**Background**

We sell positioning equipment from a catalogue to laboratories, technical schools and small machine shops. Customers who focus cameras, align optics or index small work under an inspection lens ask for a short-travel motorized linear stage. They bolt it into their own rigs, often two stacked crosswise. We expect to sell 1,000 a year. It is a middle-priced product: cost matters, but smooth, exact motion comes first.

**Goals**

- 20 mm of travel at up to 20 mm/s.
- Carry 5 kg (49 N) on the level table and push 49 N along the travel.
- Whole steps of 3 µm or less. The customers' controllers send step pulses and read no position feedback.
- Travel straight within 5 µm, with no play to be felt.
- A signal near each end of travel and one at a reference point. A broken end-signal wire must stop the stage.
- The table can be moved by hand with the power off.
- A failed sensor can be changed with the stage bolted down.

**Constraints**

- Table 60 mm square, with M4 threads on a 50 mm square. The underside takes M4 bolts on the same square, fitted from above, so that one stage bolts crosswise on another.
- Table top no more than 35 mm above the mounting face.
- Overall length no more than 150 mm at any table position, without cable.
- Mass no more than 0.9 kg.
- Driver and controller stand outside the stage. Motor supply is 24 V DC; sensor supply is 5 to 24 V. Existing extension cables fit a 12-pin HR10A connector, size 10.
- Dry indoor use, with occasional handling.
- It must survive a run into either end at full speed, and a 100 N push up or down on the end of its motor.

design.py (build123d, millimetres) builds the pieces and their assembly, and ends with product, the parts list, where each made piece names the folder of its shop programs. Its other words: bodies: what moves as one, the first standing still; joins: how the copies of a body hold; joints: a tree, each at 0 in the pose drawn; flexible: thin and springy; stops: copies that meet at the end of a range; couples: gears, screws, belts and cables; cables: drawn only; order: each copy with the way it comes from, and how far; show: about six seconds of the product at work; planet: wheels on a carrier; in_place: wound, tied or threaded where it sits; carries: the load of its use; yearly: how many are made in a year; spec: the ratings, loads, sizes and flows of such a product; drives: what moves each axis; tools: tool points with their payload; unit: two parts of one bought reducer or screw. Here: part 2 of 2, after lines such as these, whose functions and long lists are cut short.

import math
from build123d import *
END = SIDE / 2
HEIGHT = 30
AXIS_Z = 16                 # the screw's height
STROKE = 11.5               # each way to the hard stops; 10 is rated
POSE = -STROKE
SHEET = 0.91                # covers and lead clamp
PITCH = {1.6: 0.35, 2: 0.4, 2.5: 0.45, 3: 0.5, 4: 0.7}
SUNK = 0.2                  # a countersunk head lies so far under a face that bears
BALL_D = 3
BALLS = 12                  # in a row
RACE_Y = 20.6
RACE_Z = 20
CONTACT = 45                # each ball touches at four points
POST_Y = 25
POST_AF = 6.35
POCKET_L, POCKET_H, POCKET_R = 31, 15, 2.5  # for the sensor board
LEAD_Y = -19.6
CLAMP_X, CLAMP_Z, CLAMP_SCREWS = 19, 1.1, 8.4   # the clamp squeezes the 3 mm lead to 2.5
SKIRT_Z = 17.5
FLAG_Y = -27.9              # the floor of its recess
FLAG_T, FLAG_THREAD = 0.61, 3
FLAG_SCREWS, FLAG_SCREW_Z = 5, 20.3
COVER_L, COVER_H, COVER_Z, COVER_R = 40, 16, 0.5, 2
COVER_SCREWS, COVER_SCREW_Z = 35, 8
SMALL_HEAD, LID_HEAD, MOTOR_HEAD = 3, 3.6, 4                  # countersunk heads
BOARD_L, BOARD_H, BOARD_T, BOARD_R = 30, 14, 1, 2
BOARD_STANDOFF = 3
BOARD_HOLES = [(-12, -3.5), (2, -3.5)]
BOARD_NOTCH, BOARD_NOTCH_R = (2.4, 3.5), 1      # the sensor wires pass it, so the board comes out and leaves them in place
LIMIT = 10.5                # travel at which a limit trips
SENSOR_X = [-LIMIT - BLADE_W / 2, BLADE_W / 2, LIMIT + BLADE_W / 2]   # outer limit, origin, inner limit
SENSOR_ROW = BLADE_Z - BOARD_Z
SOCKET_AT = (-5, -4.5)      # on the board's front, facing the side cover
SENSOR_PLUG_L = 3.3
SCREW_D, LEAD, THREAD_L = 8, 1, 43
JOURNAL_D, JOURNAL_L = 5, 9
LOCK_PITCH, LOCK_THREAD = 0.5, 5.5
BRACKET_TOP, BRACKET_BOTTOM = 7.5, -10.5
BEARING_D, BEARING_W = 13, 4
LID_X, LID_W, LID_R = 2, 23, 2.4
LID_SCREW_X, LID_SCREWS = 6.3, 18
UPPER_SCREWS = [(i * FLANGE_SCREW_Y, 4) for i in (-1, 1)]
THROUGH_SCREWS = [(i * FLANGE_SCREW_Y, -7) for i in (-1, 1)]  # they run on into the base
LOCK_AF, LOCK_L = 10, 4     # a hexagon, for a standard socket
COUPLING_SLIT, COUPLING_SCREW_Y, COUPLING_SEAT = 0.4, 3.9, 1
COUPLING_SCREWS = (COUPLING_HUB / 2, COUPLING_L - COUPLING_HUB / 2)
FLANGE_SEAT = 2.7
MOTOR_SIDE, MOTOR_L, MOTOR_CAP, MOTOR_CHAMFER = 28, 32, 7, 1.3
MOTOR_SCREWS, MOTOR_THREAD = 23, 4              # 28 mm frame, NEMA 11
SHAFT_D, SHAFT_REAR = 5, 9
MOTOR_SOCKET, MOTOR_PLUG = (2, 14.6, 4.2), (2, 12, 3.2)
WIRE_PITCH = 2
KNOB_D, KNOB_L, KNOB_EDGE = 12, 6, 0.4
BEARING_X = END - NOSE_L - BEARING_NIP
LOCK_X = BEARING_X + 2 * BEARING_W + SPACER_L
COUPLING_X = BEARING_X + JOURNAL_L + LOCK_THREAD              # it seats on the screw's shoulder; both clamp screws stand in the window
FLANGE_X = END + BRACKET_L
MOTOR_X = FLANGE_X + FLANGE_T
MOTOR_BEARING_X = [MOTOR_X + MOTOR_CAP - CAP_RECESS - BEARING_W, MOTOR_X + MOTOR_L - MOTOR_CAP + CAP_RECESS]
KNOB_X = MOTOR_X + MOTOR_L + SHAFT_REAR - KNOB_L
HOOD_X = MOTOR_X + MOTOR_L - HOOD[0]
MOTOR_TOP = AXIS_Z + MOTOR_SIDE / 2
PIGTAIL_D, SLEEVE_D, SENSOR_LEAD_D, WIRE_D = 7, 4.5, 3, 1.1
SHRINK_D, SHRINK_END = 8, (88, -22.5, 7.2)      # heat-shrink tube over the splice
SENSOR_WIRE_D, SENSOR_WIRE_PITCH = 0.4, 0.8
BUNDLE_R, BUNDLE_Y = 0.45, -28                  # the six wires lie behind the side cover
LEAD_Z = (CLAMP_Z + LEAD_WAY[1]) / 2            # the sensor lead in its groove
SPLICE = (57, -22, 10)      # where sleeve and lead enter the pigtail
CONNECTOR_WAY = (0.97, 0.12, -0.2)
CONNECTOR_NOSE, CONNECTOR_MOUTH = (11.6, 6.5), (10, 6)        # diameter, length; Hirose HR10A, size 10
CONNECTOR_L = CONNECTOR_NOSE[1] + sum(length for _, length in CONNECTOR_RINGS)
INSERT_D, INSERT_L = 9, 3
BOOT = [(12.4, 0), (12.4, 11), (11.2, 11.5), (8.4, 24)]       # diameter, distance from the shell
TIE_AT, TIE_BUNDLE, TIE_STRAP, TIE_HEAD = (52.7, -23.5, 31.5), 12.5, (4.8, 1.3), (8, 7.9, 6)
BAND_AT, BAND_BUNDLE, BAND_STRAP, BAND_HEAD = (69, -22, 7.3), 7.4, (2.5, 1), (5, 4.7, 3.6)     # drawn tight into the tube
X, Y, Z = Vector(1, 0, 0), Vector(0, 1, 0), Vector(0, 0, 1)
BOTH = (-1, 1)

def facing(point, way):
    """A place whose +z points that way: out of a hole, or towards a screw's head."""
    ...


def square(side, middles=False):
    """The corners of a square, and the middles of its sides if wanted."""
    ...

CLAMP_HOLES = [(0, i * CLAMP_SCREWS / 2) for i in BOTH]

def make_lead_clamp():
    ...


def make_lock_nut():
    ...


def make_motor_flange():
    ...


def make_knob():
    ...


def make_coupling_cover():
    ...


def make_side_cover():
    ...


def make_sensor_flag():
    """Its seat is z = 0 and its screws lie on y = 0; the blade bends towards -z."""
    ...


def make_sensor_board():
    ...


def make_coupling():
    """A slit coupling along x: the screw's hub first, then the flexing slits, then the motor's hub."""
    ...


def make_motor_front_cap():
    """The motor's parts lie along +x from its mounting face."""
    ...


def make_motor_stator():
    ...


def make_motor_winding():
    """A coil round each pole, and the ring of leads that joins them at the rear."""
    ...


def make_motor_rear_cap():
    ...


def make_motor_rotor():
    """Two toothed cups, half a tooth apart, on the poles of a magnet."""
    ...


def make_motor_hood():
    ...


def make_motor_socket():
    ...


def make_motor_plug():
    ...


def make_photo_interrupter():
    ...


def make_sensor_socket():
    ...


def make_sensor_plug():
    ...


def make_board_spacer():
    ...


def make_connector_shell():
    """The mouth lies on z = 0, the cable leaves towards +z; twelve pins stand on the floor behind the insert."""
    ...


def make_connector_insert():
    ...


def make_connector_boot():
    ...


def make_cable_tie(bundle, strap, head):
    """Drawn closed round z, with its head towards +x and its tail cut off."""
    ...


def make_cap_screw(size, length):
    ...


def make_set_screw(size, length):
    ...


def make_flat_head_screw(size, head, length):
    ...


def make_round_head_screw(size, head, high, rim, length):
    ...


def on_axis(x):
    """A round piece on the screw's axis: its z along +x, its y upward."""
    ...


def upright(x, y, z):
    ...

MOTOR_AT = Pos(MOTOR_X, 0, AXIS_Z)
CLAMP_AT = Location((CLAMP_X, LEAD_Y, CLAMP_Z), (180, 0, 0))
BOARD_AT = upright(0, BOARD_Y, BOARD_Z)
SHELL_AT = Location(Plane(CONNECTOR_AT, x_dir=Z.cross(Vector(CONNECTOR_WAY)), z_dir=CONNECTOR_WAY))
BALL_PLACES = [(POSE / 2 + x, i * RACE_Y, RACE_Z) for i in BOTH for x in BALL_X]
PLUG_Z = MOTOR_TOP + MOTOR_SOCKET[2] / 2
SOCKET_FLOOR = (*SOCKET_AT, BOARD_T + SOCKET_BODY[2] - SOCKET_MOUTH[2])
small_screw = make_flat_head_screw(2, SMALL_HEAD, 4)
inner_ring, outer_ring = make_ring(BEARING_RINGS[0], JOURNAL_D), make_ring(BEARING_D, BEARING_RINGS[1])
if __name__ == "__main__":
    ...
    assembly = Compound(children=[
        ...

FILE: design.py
        on_axis(LOCK_X) * make_lock_nut(),  # Lock nut-1
        Pos(LOCK_X + LOCK_L / 2, 0, AXIS_Z + JOURNAL_D / 2 + 3) * make_set_screw(2.5, 3),  # Lock screw-1
        Pos(COUPLING_X, 0, AXIS_Z) * make_coupling(),  # Coupling-1
        *[Pos(COUPLING_X + x, COUPLING_SCREW_Y, AXIS_Z + COUPLING_SEAT) * make_cap_screw(1.6, 4) for x in COUPLING_SCREWS],  # Coupling screw
        Pos(END + LID_X, 0, AXIS_Z + BRACKET_TOP - SHEET) * make_coupling_cover(),  # Coupling cover-1
        *[Pos(END + LID_SCREW_X, i * LID_SCREWS / 2, AXIS_Z + BRACKET_TOP) * make_flat_head_screw(2, LID_HEAD, 4) for i in BOTH],  # Coupling cover screw
        Pos(FLANGE_X, 0, AXIS_Z) * make_motor_flange(),  # Motor flange-1
        *[facing((MOTOR_X - FLANGE_SEAT, y, AXIS_Z + z), X) * make_cap_screw(2.5, 8) for y, z in UPPER_SCREWS],  # Flange screw
        *[facing((MOTOR_X - FLANGE_SEAT, y, AXIS_Z + z), X) * make_cap_screw(2.5, 20) for y, z in THROUGH_SCREWS],  # Through screw
        *[facing((FLANGE_X + SUNK, y, AXIS_Z + z), -X) * make_flat_head_screw(2.5, MOTOR_HEAD, 8) for y, z in square(MOTOR_SCREWS)],  # Motor screw
        MOTOR_AT * make_motor_front_cap(),  # Motor front cap-1
        MOTOR_AT * make_motor_stator(),  # Motor stator-1
        MOTOR_AT * Pos(MOTOR_L / 2, 0, 0) * make_motor_winding(),  # Motor winding-1
        *[on_axis(x) * inner_ring for x in MOTOR_BEARING_X],  # Motor bearing inner ring
        *[on_axis(x) * outer_ring for x in MOTOR_BEARING_X],  # Motor bearing outer ring
        MOTOR_AT * make_motor_rear_cap(),  # Motor rear cap-1
        MOTOR_AT * make_motor_rotor(),  # Motor rotor-1
        Pos(HOOD_X, 0, MOTOR_TOP) * make_motor_hood(),  # Motor hood-1
        Pos(HOOD_X, 0, MOTOR_TOP) * make_motor_socket(),  # Motor socket-1
        Pos(HOOD_X - MOTOR_SOCKET[0], 0, PLUG_Z) * make_motor_plug(),  # Motor plug-1
        on_axis(KNOB_X) * make_knob(),  # Knob-1
        Pos(KNOB_X + KNOB_L / 2, 0, AXIS_Z + SHAFT_D / 2 + 3) * make_set_screw(3, 3),  # Knob screw-1
        BOARD_AT * make_sensor_board(),  # Sensor board-1
        *[BOARD_AT * Pos(x, SENSOR_ROW, BOARD_T) * make_photo_interrupter() for x in SENSOR_X],  # Photo interrupter
        BOARD_AT * Pos(*SOCKET_AT, BOARD_T) * make_sensor_socket(),  # Sensor socket-1
        BOARD_AT * Pos(*SOCKET_FLOOR) * make_sensor_plug(),  # Sensor plug-1
        *[BOARD_AT * Pos(x, y, -BOARD_STANDOFF) * make_board_spacer() for x, y in BOARD_HOLES],  # Board spacer
        *[BOARD_AT * Pos(x, y, BOARD_T) * make_round_head_screw(2, 4, 1.6, 0.7, 6) for x, y in BOARD_HOLES],  # Board screw
        upright(POSE, FLAG_Y, FLAG_SCREW_Z) * make_sensor_flag(),  # Sensor flag-1
        *[upright(POSE + i * FLAG_SCREWS / 2, FLAG_Y - FLAG_T, FLAG_SCREW_Z) * make_flat_head_screw(2, SMALL_HEAD, 3) for i in BOTH],  # Flag screw
        upright(0, SHEET - END, COVER_Z) * make_side_cover(),  # Side cover-1
        *[upright(i * COVER_SCREWS / 2, -END, COVER_SCREW_Z) * small_screw for i in BOTH],  # Small screw
        CLAMP_AT * make_lead_clamp(),  # Lead clamp-1
        *[CLAMP_AT * Pos(x, y, SHEET) * small_screw for x, y in CLAMP_HOLES],  # Small screw
        SHELL_AT * make_connector_shell(),  # Connector shell-1
        SHELL_AT * Pos(0, 0, CONNECTOR_MOUTH[1]) * make_connector_insert(),  # Connector insert-1
        SHELL_AT * Pos(0, 0, CONNECTOR_L) * make_connector_boot(),  # Connector boot-1
        Location(Plane(TIE_AT, x_dir=(0.25, -1, 0.15), z_dir=(1, 0.25, 0))) * make_cable_tie(TIE_BUNDLE, TIE_STRAP, TIE_HEAD),  # Cable tie-1
        Location(Plane(BAND_AT, x_dir=(0, 0.5, 1), z_dir=X)) * make_cable_tie(BAND_BUNDLE, BAND_STRAP, BAND_HEAD),  # Splice tie-1
    ])


def copies(name, first, last=None):
    return [f"{name}-{k}" for k in range(first, (last or first) + 1)]


def screw(name, size, length, start=0):
    """A bought screw that has no entry among the shop's sizes."""
    return {"bought": name, "material": "stainless steel 304", "finish": "stainless steel",
            "threads": [{"male": True, "d": size, "pitch": PITCH[size], "from": [0, 0, -start], "to": [0, 0, -length]}]}


def female(size, start, end):
    return {"male": False, "d": size, "pitch": PITCH[size], "from": start, "to": end}


def along(point, step):
    return tuple(Vector(point) + step)


def fixed(*points):
    """A cable's way over the frame."""
    return [["frame", *([list(p[0]), list(p[1])] if len(p) == 2 else [list(p)])] for p in points]


def sensor_wire(k):
    """From its way in the plug, along the bundle in front of the board and through the notch into the lead's jacket."""
    turn = math.radians(60 * k)
    strand = [(along(point, (Z.cross(way) * math.cos(turn) + Z * math.sin(turn)) * BUNDLE_R), way) for point, way in BUNDLE_WAY]
    return fixed((along(SENSOR_PLUG_END, X * (k - 2.5) * SENSOR_WIRE_PITCH), -Y), *strand)


MOTOR = "five-phase stepper motor 28 x 32, double shaft 5, 15 long in front, 0.72 deg, 0.75 A, 0.048 N m"
BALL_SCREW = "ground ball screw and nut 8 x 1, thread 43 long, ends, hexagon socket and flange finished to order, 0.78 kN"
BEARING = "angular contact ball bearing 5 x 13 x 4, matched face to face"
CONNECTOR = "circular cable connector HR10A-10J-12P, 12 pins, 2 A, with boot"
ROWS = ("near row", "far row")
BALL_SPIN = math.degrees(0.5 / (BALL_D / 2 * math.cos(math.radians(CONTACT))))      # degrees a millimetre of the table
NICKEL = "#8c8683 nickel"
SOLDER_CUPS = tuple((SHELL_AT * Pos(0, 0, CONNECTOR_MOUTH[1] + INSERT_L + 1)).position)
BOOT_END = tuple((SHELL_AT * Pos(0, 0, CONNECTOR_L + BOOT[-1][1])).position)
SHRINK_WAY = [(SHRINK_END, (-1, 0, -0.25)), (BAND_AT, (-1, 0, 0)), (SPLICE, (-1, 0, 0.3))]
LEAD_START = (POCKET_L / 2, LEAD_Y, LEAD_Z)
SLEEVE_END = (64, -1.5, PLUG_Z + 0.6)
SENSOR_PLUG_END = (BOARD_AT * Pos(*SOCKET_FLOOR) * Pos(0, 0, SENSOR_PLUG_L)).position
NOTCH_WAY = (BOARD_AT * Pos(BOARD_L / 2 - BOARD_NOTCH[0] / 2, (BOARD_NOTCH[1] - BOARD_H) / 2, BOARD_T)).position
BUNDLE_WAY = [((0, BUNDLE_Y, SENSOR_PLUG_END.Z), X), ((SENSOR_X[2] - 3, BUNDLE_Y, SENSOR_PLUG_END.Z), X), (NOTCH_WAY, Y), (LEAD_START, X),
              ((CLAMP_X, LEAD_Y, LEAD_Z), X)]
MOTOR_PARTS = ["Motor front cap-1", "Motor stator-1", "Motor rear cap-1", "Motor winding-1", "Motor rotor-1", "Motor hood-1", "Motor socket-1",
               *copies("Motor bearing inner ring", 1, 2), *copies("Motor bearing outer ring", 1, 2)]
CONNECTOR_PARTS = ["Connector shell-1", "Connector insert-1", "Connector boot-1"]

product = {
    "name": "Motorized linear stage, 60 mm table",
    "yearly": 1000,
    "pieces": {
        "Base": {"folder": "base", "material": "bearing steel 100Cr6", "finish": NICKEL},
        "Table": {"folder": "table", "material": "bearing steel 100Cr6", "finish": NICKEL},
        "Ball cage": {"folder": "ball_cage", "material": "acetal (POM)", "finish": "black plastic", "flexible": True},
        "Stop post": {"folder": "stop_post", "material": "stainless steel 303", "finish": "stainless steel"},
        "Nut block": {"folder": "nut_block", "material": "alloy steel 42CrMo4", "finish": "blackened steel"},
        "Bracket": {"folder": "bracket", "material": "aluminium 6061-T6", "finish": "silver anodised aluminium"},
        "Bearing retainer": {"folder": "bearing_retainer", "material": "stainless steel 420", "finish": "stainless steel"},
        "Bearing spacer": {"folder": "bearing_spacer", "material": "stainless steel 303", "finish": "stainless steel"},
        "Lock nut": {"folder": "lock_nut", "material": "steel C45", "finish": "blackened steel"},
        "Motor flange": {"folder": "motor_flange", "material": "aluminium 6061-T6", "finish": "silver anodised aluminium"},
        "Knob": {"folder": "knob", "material": "aluminium 6061-T6", "finish": "black anodised"},
        "Coupling cover": {"folder": "coupling_cover", "material": "stainless steel 304", "finish": "stainless steel"},
        "Side cover": {"folder": "side_cover", "material": "stainless steel 304", "finish": "stainless steel"},
        "Sensor flag": {"folder": "sensor_flag", "material": "stainless steel 304", "finish": "stainless steel"},
        "Lead clamp": {"folder": "lead_clamp", "material": "stainless steel 304", "finish": "stainless steel"},
        "Sensor board": {"folder": "sensor_board", "material": "FR4", "finish": "green plastic"},
        "Ball": {"bought": "BALL 3"},
        "Ball screw": {"bought": BALL_SCREW, "material": "bearing steel", "finish": "bright steel", "grams": 19,
                       "threads": [{"male": True, "d": JOURNAL_D, "pitch": LOCK_PITCH, "from": [0, 0, JOURNAL_L], "to": [0, 0, JOURNAL_L + LOCK_THREAD]}]},
        "Ball nut": {"bought": BALL_SCREW, "material": "bearing steel", "finish": "grey steel", "grams": 14},
        "Bearing inner ring": {"bought": BEARING, "material": "bearing steel", "finish": "bright steel", "grams": 0.7},
        "Bearing outer ring": {"bought": BEARING, "material": "bearing steel", "finish": "bright steel", "grams": 1.6},
        "Coupling": {"bought": "clamping slit coupling 12 x 14, bores 4 and 5, relieved between the hubs, 0.3 N m", "material": "aluminium 7075-T6", "finish": "black anodised", "grams": 3,
                     "threads": [female(1.6, [x, COUPLING_SCREW_Y, -COUPLING_SLIT / 2], [x, COUPLING_SCREW_Y, -4]) for x in COUPLING_SCREWS]},
        "Motor front cap": {"bought": MOTOR, "material": "die-cast aluminium", "finish": "aluminium", "grams": 11,
                            "threads": [female(2.5, [0, y, z], [MOTOR_THREAD, y, z]) for y, z in square(MOTOR_SCREWS)]},
        "Motor stator": {"bought": MOTOR, "material": "laminated steel", "finish": "black paint", "grams": 48},
        "Motor winding": {"bought": MOTOR, "material": "copper", "finish": "copper", "grams": 13},
        "Motor bearing inner ring": {"bought": MOTOR, "material": "bearing steel", "finish": "bright steel", "grams": 0.7},
        "Motor bearing outer ring": {"bought": MOTOR, "material": "bearing steel", "finish": "bright steel", "grams": 1.6},
        "Motor rear cap": {"bought": MOTOR, "material": "die-cast aluminium", "finish": "aluminium", "grams": 9},
        "Motor rotor": {"bought": MOTOR, "material": "stainless steel 303", "finish": "ground steel", "grams": 24},
        "Motor hood": {"bought": MOTOR, "material": "PBT-GF30 V0", "finish": "black plastic", "grams": 0.6},
        "Motor socket": {"bought": MOTOR, "material": "PA6 V0", "finish": "#efe9d8 plastic", "grams": 0.2},
        "Motor plug": {"bought": "crimp plug, 5 ways, 2 mm pitch, keyed, 2 A", "material": "PA6 V0", "finish": "white plastic", "grams": 0.2},
        "Photo interrupter": {"bought": "slotted photo interrupter EE-SX1108, 2 mm slot, 25 mA", "material": "PPS", "finish": "black plastic", "grams": 0.1},
        "Sensor socket": {"bought": "board socket BM06B-SURS, top entry, 6 ways, keyed, 0.5 A", "material": "PA6 V0", "finish": "#efe9d8 plastic", "grams": 0.1},
        "Sensor plug": {"bought": "cable plug 06SUR-32S, 6 ways, keyed, 0.5 A", "material": "PA6 V0", "finish": "white plastic", "grams": 0.1},
        "Board spacer": {"bought": "round spacer M2 x 3, bore 2.2, outside 4, tinned brass", "material": "brass C360", "finish": "tin", "grams": 0.2},
        "Connector shell": {"bought": CONNECTOR, "material": "zinc", "finish": "#c9bfb0 nickel", "grams": 8},
        "Connector insert": {"bought": CONNECTOR, "material": "PPS", "finish": "black plastic", "grams": 0.4},
        "Connector boot": {"bought": CONNECTOR, "material": "rubber CR", "finish": "black rubber", "grams": 2},
        "Cable tie": {"bought": "nylon tie, strap 4.8 wide, 220 N", "material": "pa66", "finish": "natural white nylon", "grams": 0.6},
        "Splice tie": {"bought": "nylon tie, strap 2.5 wide, 80 N", "material": "pa66", "finish": "black plastic", "grams": 0.2, "flexible": True},
        "Dowel": {"bought": "ISO2338 2.5x8"},
        "Block dowel": {"bought": "ISO2338 2x6"},
        # Every screw on the table and on the turning shaft, and the retainer's, is set with medium thread locker.
        "End screw": screw("binding head cross screw M3 x 4, JIS B 1111", 3, 4),
        "Small screw": screw("countersunk cross screw M2 x 4, head 3", 2, 4, (SMALL_HEAD - 2) / 2),
        "Flag screw": screw("countersunk cross screw M2 x 3, head 3", 2, 3, (SMALL_HEAD - 2) / 2),
        "Coupling cover screw": screw("countersunk cross screw M2 x 4, head 3.6", 2, 4, (LID_HEAD - 2) / 2),
        "Retainer screw": screw("countersunk cross screw M2 x 6, head 3.6", 2, 6, (LID_HEAD - 2) / 2),
        "Motor screw": screw("countersunk cross screw M2.5 x 8, head 4", 2.5, 8, (MOTOR_HEAD - 2.5) / 2),
        "Post screw": {"bought": "ISO4762 M3x12"},                                  # class 12.9
        "Stop screw": {"bought": "ISO4762 M3x5", "finish": "nickel"},               # class 12.9
        "Table screw": {"bought": "ISO4762 M3x5", "finish": "nickel"},              # class 12.9 at 3 kN: the pair holds 900 N by friction
        "Nut screw": {"bought": "ISO4762 M2.5x8"},
        "Bracket screw": {"bought": "ISO4762 M2.5x10"},
        "Flange screw": {"bought": "ISO4762 M2.5x8", "finish": "stainless steel"},
        "Through screw": {"bought": "ISO4762 M2.5x20", "finish": "stainless steel"},
        "Coupling screw": {"bought": "ISO4762 M1.6x4"},
        "Lock screw": {"bought": "ISO4026 M2.5x3", "finish": "stainless steel"},
        "Knob screw": {"bought": "ISO4026 M3x3", "finish": "stainless steel"},
        "Board screw": {"bought": "ISO7045 M2x6"},
    },
    "bodies": {
        "frame": ["Base-1"],
        "table": ["Table-1", *copies("End screw", 5, 8), "Stop screw-1", "Ball nut-1", "Nut block-1", *copies("Nut screw", 1, 2),
                  *copies("Block dowel", 1, 2), *copies("Table screw", 1, 2), "Sensor flag-1", *copies("Flag screw", 1, 2)],
        "screw": ["Ball screw-1", *copies("Bearing inner ring", 1, 2), "Bearing spacer-1", "Lock nut-1", "Lock screw-1", "Coupling-1",
                  *copies("Coupling screw", 1, 2), "Motor rotor-1", *copies("Motor bearing inner ring", 1, 2), "Knob-1", "Knob screw-1"],
        "near row": ["Ball cage-1"],
        "far row": ["Ball cage-2"],
        **{f"ball {k}": [f"Ball-{k}"] for k in range(1, 2 * BALLS + 1)},
    },
    "joins": [
        *[[dowel, "Base-1", "press"] for dowel in copies("Dowel", 1, 2)],
        *[[dowel, "Bracket-1", "press"] for dowel in copies("Dowel", 3, 4)],
        *[[dowel, "Nut block-1", "press"] for dowel in copies("Block dowel", 1, 2)],
        ["Coupling-1", "Ball screw-1", "clamp"], ["Coupling-1", "Motor rotor-1", "clamp"],
        *[[part, "Sensor board-1", "solder"] for part in [*copies("Photo interrupter", 1, 3), "Sensor socket-1", *copies("Board spacer", 1, 2)]],
        ["Sensor plug-1", "Sensor socket-1", "press"], ["Motor plug-1", "Motor socket-1", "press"],
    ],
    "joints": [
        {"name": "travel", "type": "slide", "on": "frame", "moves": "table", "at": [POSE, 0, RACE_Z], "axis": [1, 0, 0], "range": [0, 2 * STROKE]},
        {"name": "screw", "type": "hinge", "on": "frame", "moves": "screw", "at": [BEARING_X + BEARING_W, 0, AXIS_Z], "axis": [1, 0, 0]},
        *[{"name": row, "type": "slide", "on": "frame", "moves": row, "at": [POSE / 2, i * RACE_Y, RACE_Z], "axis": [1, 0, 0], "range": [0, STROKE]}
          for row, i in zip(ROWS, BOTH)],
        *[{"name": f"ball {k}", "type": "hinge", "on": ROWS[y > 0], "moves": f"ball {k}", "at": [x, y, z], "axis": [0, 0, -y / RACE_Y]}
          for k, (x, y, z) in enumerate(BALL_PLACES, 1)],
    ],
    # The limits trip 1 before each hard stop. The outer stop stands 25 beside the screw and yaws the guide. In the arches the end
    # balls then see 1.8 GPa at a stall (270 N), 2.2 at an overrun (500 N) and 2.7 with 0.15 N m on the knob (850 N); 4.2 would dent.
    "stops": [{"joint": "travel", "at": 0, "between": ["Stop screw-1", "Stop post-1"]},
              {"joint": "travel", "at": 2 * STROKE, "between": ["Nut block-1", "Bearing retainer-1"]}],
    "couples": [
        {"follows": "screw", "drive": "travel", "ratio": -360 / LEAD, "between": ["Ball screw-1", "Ball nut-1"], "unit": True},
        # The balls roll between base and table, so each row moves half as far as the table.
        {"follows": "near row", "drive": "travel", "ratio": 0.5, "between": [f"Ball-{BALLS // 2}", "Table-1"], "friction": True, "planet": True},
        {"follows": "far row", "drive": "travel", "ratio": 0.5, "between": [f"Ball-{BALLS + BALLS // 2}", "Table-1"], "friction": True, "planet": True},
        *[{"follows": f"ball {k}", "drive": "travel", "ratio": BALL_SPIN, "between": [f"Ball-{k}", "Base-1"], "friction": True, "planet": True}
          for k in range(1, 2 * BALLS + 1)],
    ],
    # 0.048 N m through a 1 mm lead at 90% gives 270 N; about half is left at speed. Lifting the payload with a 50 ms ramp takes 81 N.
    # The table closes to 1.5 from the motor flange, so the machine that takes the stage guards it.
    "drives": [{"joint": "travel", "by": ["Motor stator-1", "Motor rotor-1"], "rated": 130, "peak": 270, "speed": 20}],
    "tools": [{"on": "Table-1", "at": [POSE, 0, HEIGHT], "payload_kg": 5}],
    "carries": [{"on": ["Table-1"], "newtons": 49}],
    # Supply and stop circuit; driver and controller stand outside, and reach the stage through the 12-pin connector.
    #   Motor rail: the driver's 24 V, chopped to 0.75 A a phase. Pins 1 to 5, the pigtail, the sleeve and the motor plug feed the ring of windings.
    #   Sensor rail: the controller's 5 to 24 V, 10 mA. Pins 10 (+) and 11 (0 V), the sensor lead and the sensor plug feed the board's 3.3 V regulator.
    #   Sensors: open collectors to the controller's inputs, up to 16 mA each; limits normally closed on pins 6 and 7, origin normally open on pin 9.
    #   Frame ground: pin 12
    #   The controller's stop button cuts the driver's 24 V. There is no brake, encoder or fan.
    "cables": [
        {"d": PIGTAIL_D, "finish": "black rubber", "through": fixed(
            (SOLDER_CUPS, CONNECTOR_WAY), (BOOT_END, CONNECTOR_WAY), (53, -25.5, 33.5), (67, -19.5, 33.5), (79, -17, 34.4), (90, -16.5, 32), (97.5, -19, 24), (97, -21, 14.5),
            *SHRINK_WAY)},
        {"d": SHRINK_D, "finish": "black rubber", "through": fixed(*SHRINK_WAY)},
        {"d": SLEEVE_D, "finish": "black rubber", "through": fixed(
            (SPLICE, (-1, 0, 0.2)), (50, -23, 12.5), (46, -23.5, 20), (47.5, -23, 28), (52, -19.8, 31.5), (57, -14, 33), (61, -6, 33.2), (SLEEVE_END, (1, 0.8, 0)))},
        {"d": SENSOR_LEAD_D, "finish": "black rubber", "through": fixed(
            (LEAD_START, (1, 0, 0)), ((END, LEAD_Y, LEAD_Z), (1, 0, 0)), (43, -19.9, 1.6), (52, -19.5, 1.6), (63, -17, 2.5), (71, -16, 9), (72, -17, 17),
            (68, -18.5, 24.5), (60, -21.5, 27), (53, -24.3, 27.2), (48.5, -27.2, 24), (49, -27, 17), (52.5, -24.8, 12), (SPLICE, (1, 0.5, -0.3)))},
        *[{"d": WIRE_D, "finish": f"{colour} plastic", "through": fixed(
            ((HOOD_X - MOTOR_SOCKET[0] - MOTOR_PLUG[0], k * WIRE_PITCH, PLUG_Z), (-1, 0, 0)), (along(SLEEVE_END, Vector(-0.4, 0.5, 0) * k), (-1, -0.8, 0)))}
          for k, colour in zip(range(2, -3, -1), ("blue", "red", "orange", "green", "black"))],
        *[{"d": SENSOR_WIRE_D, "finish": f"{colour} plastic", "through": sensor_wire(k)}
          for k, colour in enumerate(("green", "yellow", "white", "grey", "blue", "brown"))],
    ],
    "order": [
        {"put": ["Base-1"]},
        {"put": ["Stop post-1"], "from": [0, 0, 1], "travel": 20},
        {"put": ["Post screw-1"], "from": [0, 0, -1], "travel": 18},
        {"put": copies("Dowel", 1, 2), "from": [1, 0, 0], "travel": 10},
        # The sensor lead is laid in its groove and clamped, with its plug passed up into the empty pocket and left hanging out of it.
        {"put": ["Lead clamp-1"], "from": [0, 0, -1], "travel": 8},
        {"put": copies("Small screw", 3, 4), "from": [0, 0, -1], "travel": 8},
        {"group": "table", "steps": [
            {"put": ["Table-1"]},
            {"put": ["Stop screw-1"], "from": [0, 0, -1], "travel": 10},
            {"group": "block", "steps": [{"put": ["Nut block-1"]}, {"put": copies("Block dowel", 1, 2), "from": [0, 0, 1], "travel": 8}]},
            {"put": ["@block"], "from": [0, 0, -1], "travel": 12},
            {"put": copies("Table screw", 1, 2), "from": [0, 0, 1], "travel": 12}]},
        # Two gauge rods, just under the balls' size, are slid into the grooves to hold the table in line; each row pushes its rod out.
        {"put": ["@table"], "from": [0, 0, 1], "travel": 25},
        *[step for k, row in enumerate(ROWS) for step in (
            {"group": row, "steps": [{"put": copies("Ball cage", k + 1)}, {"put": copies("Ball", k * BALLS + 1, (k + 1) * BALLS), "from": [0, 1, 0], "travel": 5}]},
            {"put": [f"@{row}"], "from": [1, 0, 0], "travel": 65})],
        {"put": [*copies("End screw", 1, 2), *copies("End screw", 5, 6)], "from": [-1, 0, 0], "travel": 20},
        {"put": [*copies("End screw", 3, 4), *copies("End screw", 7, 8)], "from": [1, 0, 0], "travel": 20},
        {"group": "bracket", "steps": [
            {"put": ["Bracket-1"]},
            {"put": copies("Dowel", 3, 4), "from": [1, 0, 0], "travel": 10},
            *[{"put": [f"Bearing inner ring-{k}", f"Bearing outer ring-{k}"], "from": [-1, 0, 0], "travel": 12} for k in (2, 1)],
            {"put": ["Bearing retainer-1"], "from": [-1, 0, 0], "travel": 10},
            {"put": copies("Retainer screw", 1, 2), "from": [-1, 0, 0], "travel": 10}]},
        {"put": ["@bracket"], "from": [1, 0, 0], "travel": 25},
        {"put": copies("Bracket screw", 1, 2), "from": [1, 0, 0], "travel": 25},
        {"put": ["Ball screw-1", "Ball nut-1"], "from": [-1, 0, 0], "travel": 80},
        {"put": ["Bearing spacer-1"], "from": [1, 0, 0], "travel": 30},
        {"put": ["Lock nut-1"], "from": [1, 0, 0], "travel": 30},                   # by a socket down the bore, against a key in the screw's free end
        {"put": ["Lock screw-1"], "from": [0, 0, 1], "travel": 10},
        {"put": copies("Nut screw", 1, 2), "from": [-1, 0, 0], "travel": 30},       # tightened here, once the nut has centred itself on the screw
        {"put": ["Coupling-1"], "from": [1, 0, 0], "travel": 22},
        {"put": ["Coupling screw-1"], "from": [0, 0, 1], "travel": 12},
        {"group": "motor", "steps": [
            {"put": MOTOR_PARTS},
            {"put": ["Motor flange-1"], "from": [-1, 0, 0], "travel": 20},
            {"put": copies("Motor screw", 1, 4), "from": [-1, 0, 0], "travel": 15},
            {"put": ["Knob-1"], "from": [1, 0, 0], "travel": 10},
            {"put": ["Knob screw-1"], "from": [0, 0, 1], "travel": 18}]},
        {"put": ["@motor"], "from": [1, 0, 0], "travel": 20},
        {"put": [*copies("Flange screw", 1, 2), *copies("Through screw", 1, 2)], "from": [1, 0, 0], "travel": 65},
        {"put": ["Coupling screw-2"], "from": [0, 0, 1], "travel": 18},             # last, so that the coupling is not squeezed endwise
        {"put": ["Coupling cover-1"], "from": [0, 0, 1], "travel": 12},
        {"put": copies("Coupling cover screw", 1, 2), "from": [0, 0, 1], "travel": 12},
        {"group": "sensors", "steps": [
            {"put": ["Sensor board-1"]},
            {"put": [*copies("Photo interrupter", 1, 3), "Sensor socket-1"], "from": [0, -1, 0], "travel": 6},
            {"put": copies("Board spacer", 1, 2), "from": [0, 1, 0], "travel": 6}]},
        {"put": ["@sensors"], "from": [0, -1, 0], "travel": 15},
        {"put": copies("Board screw", 1, 2), "from": [0, -1, 0], "travel": 16},
        {"put": ["Sensor plug-1"], "from": [0, -1, 0], "travel": 10},
        {"put": ["Sensor flag-1"], "from": [0, -1, 0], "travel": 10},
        {"put": copies("Flag screw", 1, 2), "from": [0, -1, 0], "travel": 10},
        {"put": ["Side cover-1"], "from": [0, -1, 0], "travel": 10},
        {"put": copies("Small screw", 1, 2), "from": [0, -1, 0], "travel": 10},
        {"put": ["Motor plug-1"], "path": [[-5, 0, 0], [0, 0, 10]]},
        {"put": CONNECTOR_PARTS, "from": [0, 0, 1], "travel": 20},
        {"put": ["Splice tie-1", "Cable tie-1"], "in_place": "tied"},
    ],
    "show": [{"move": {"travel": STROKE + LIMIT}, "seconds": 1.8}, {"move": {"travel": STROKE}, "seconds": 1.2}, {"move": {"travel": 16.5}, "seconds": 0.7},
             {"move": {"travel": 21.5}, "seconds": 0.7}, {"move": {"travel": STROKE - LIMIT}, "seconds": 1.8}],
    "spec": {"size": [132, None, None], "grams": 780, "volts": 24,
             "mates": [["Base-1", "holes 50"], ["Table-1", "holes 50"], ["Motor flange-1", "NEMA 11"]],
             # A run into the outer stop at full speed, and a hand on the motor
             "loads": [{"on": "Stop post-1", "newtons": 500, "way": [-1, 0, 0], "at": [POST_AF / 2, POST_Y, SKIRT_Z - 1.75]},
                       *[{"on": "Motor rear cap-1", "newtons": 100, "way": [0, 0, i]} for i in BOTH]],
             "work": [{"drive": "travel", "by": "motor", "out": "travel", "travel": 20, "newtons": 49, "rated": 130}]},
}
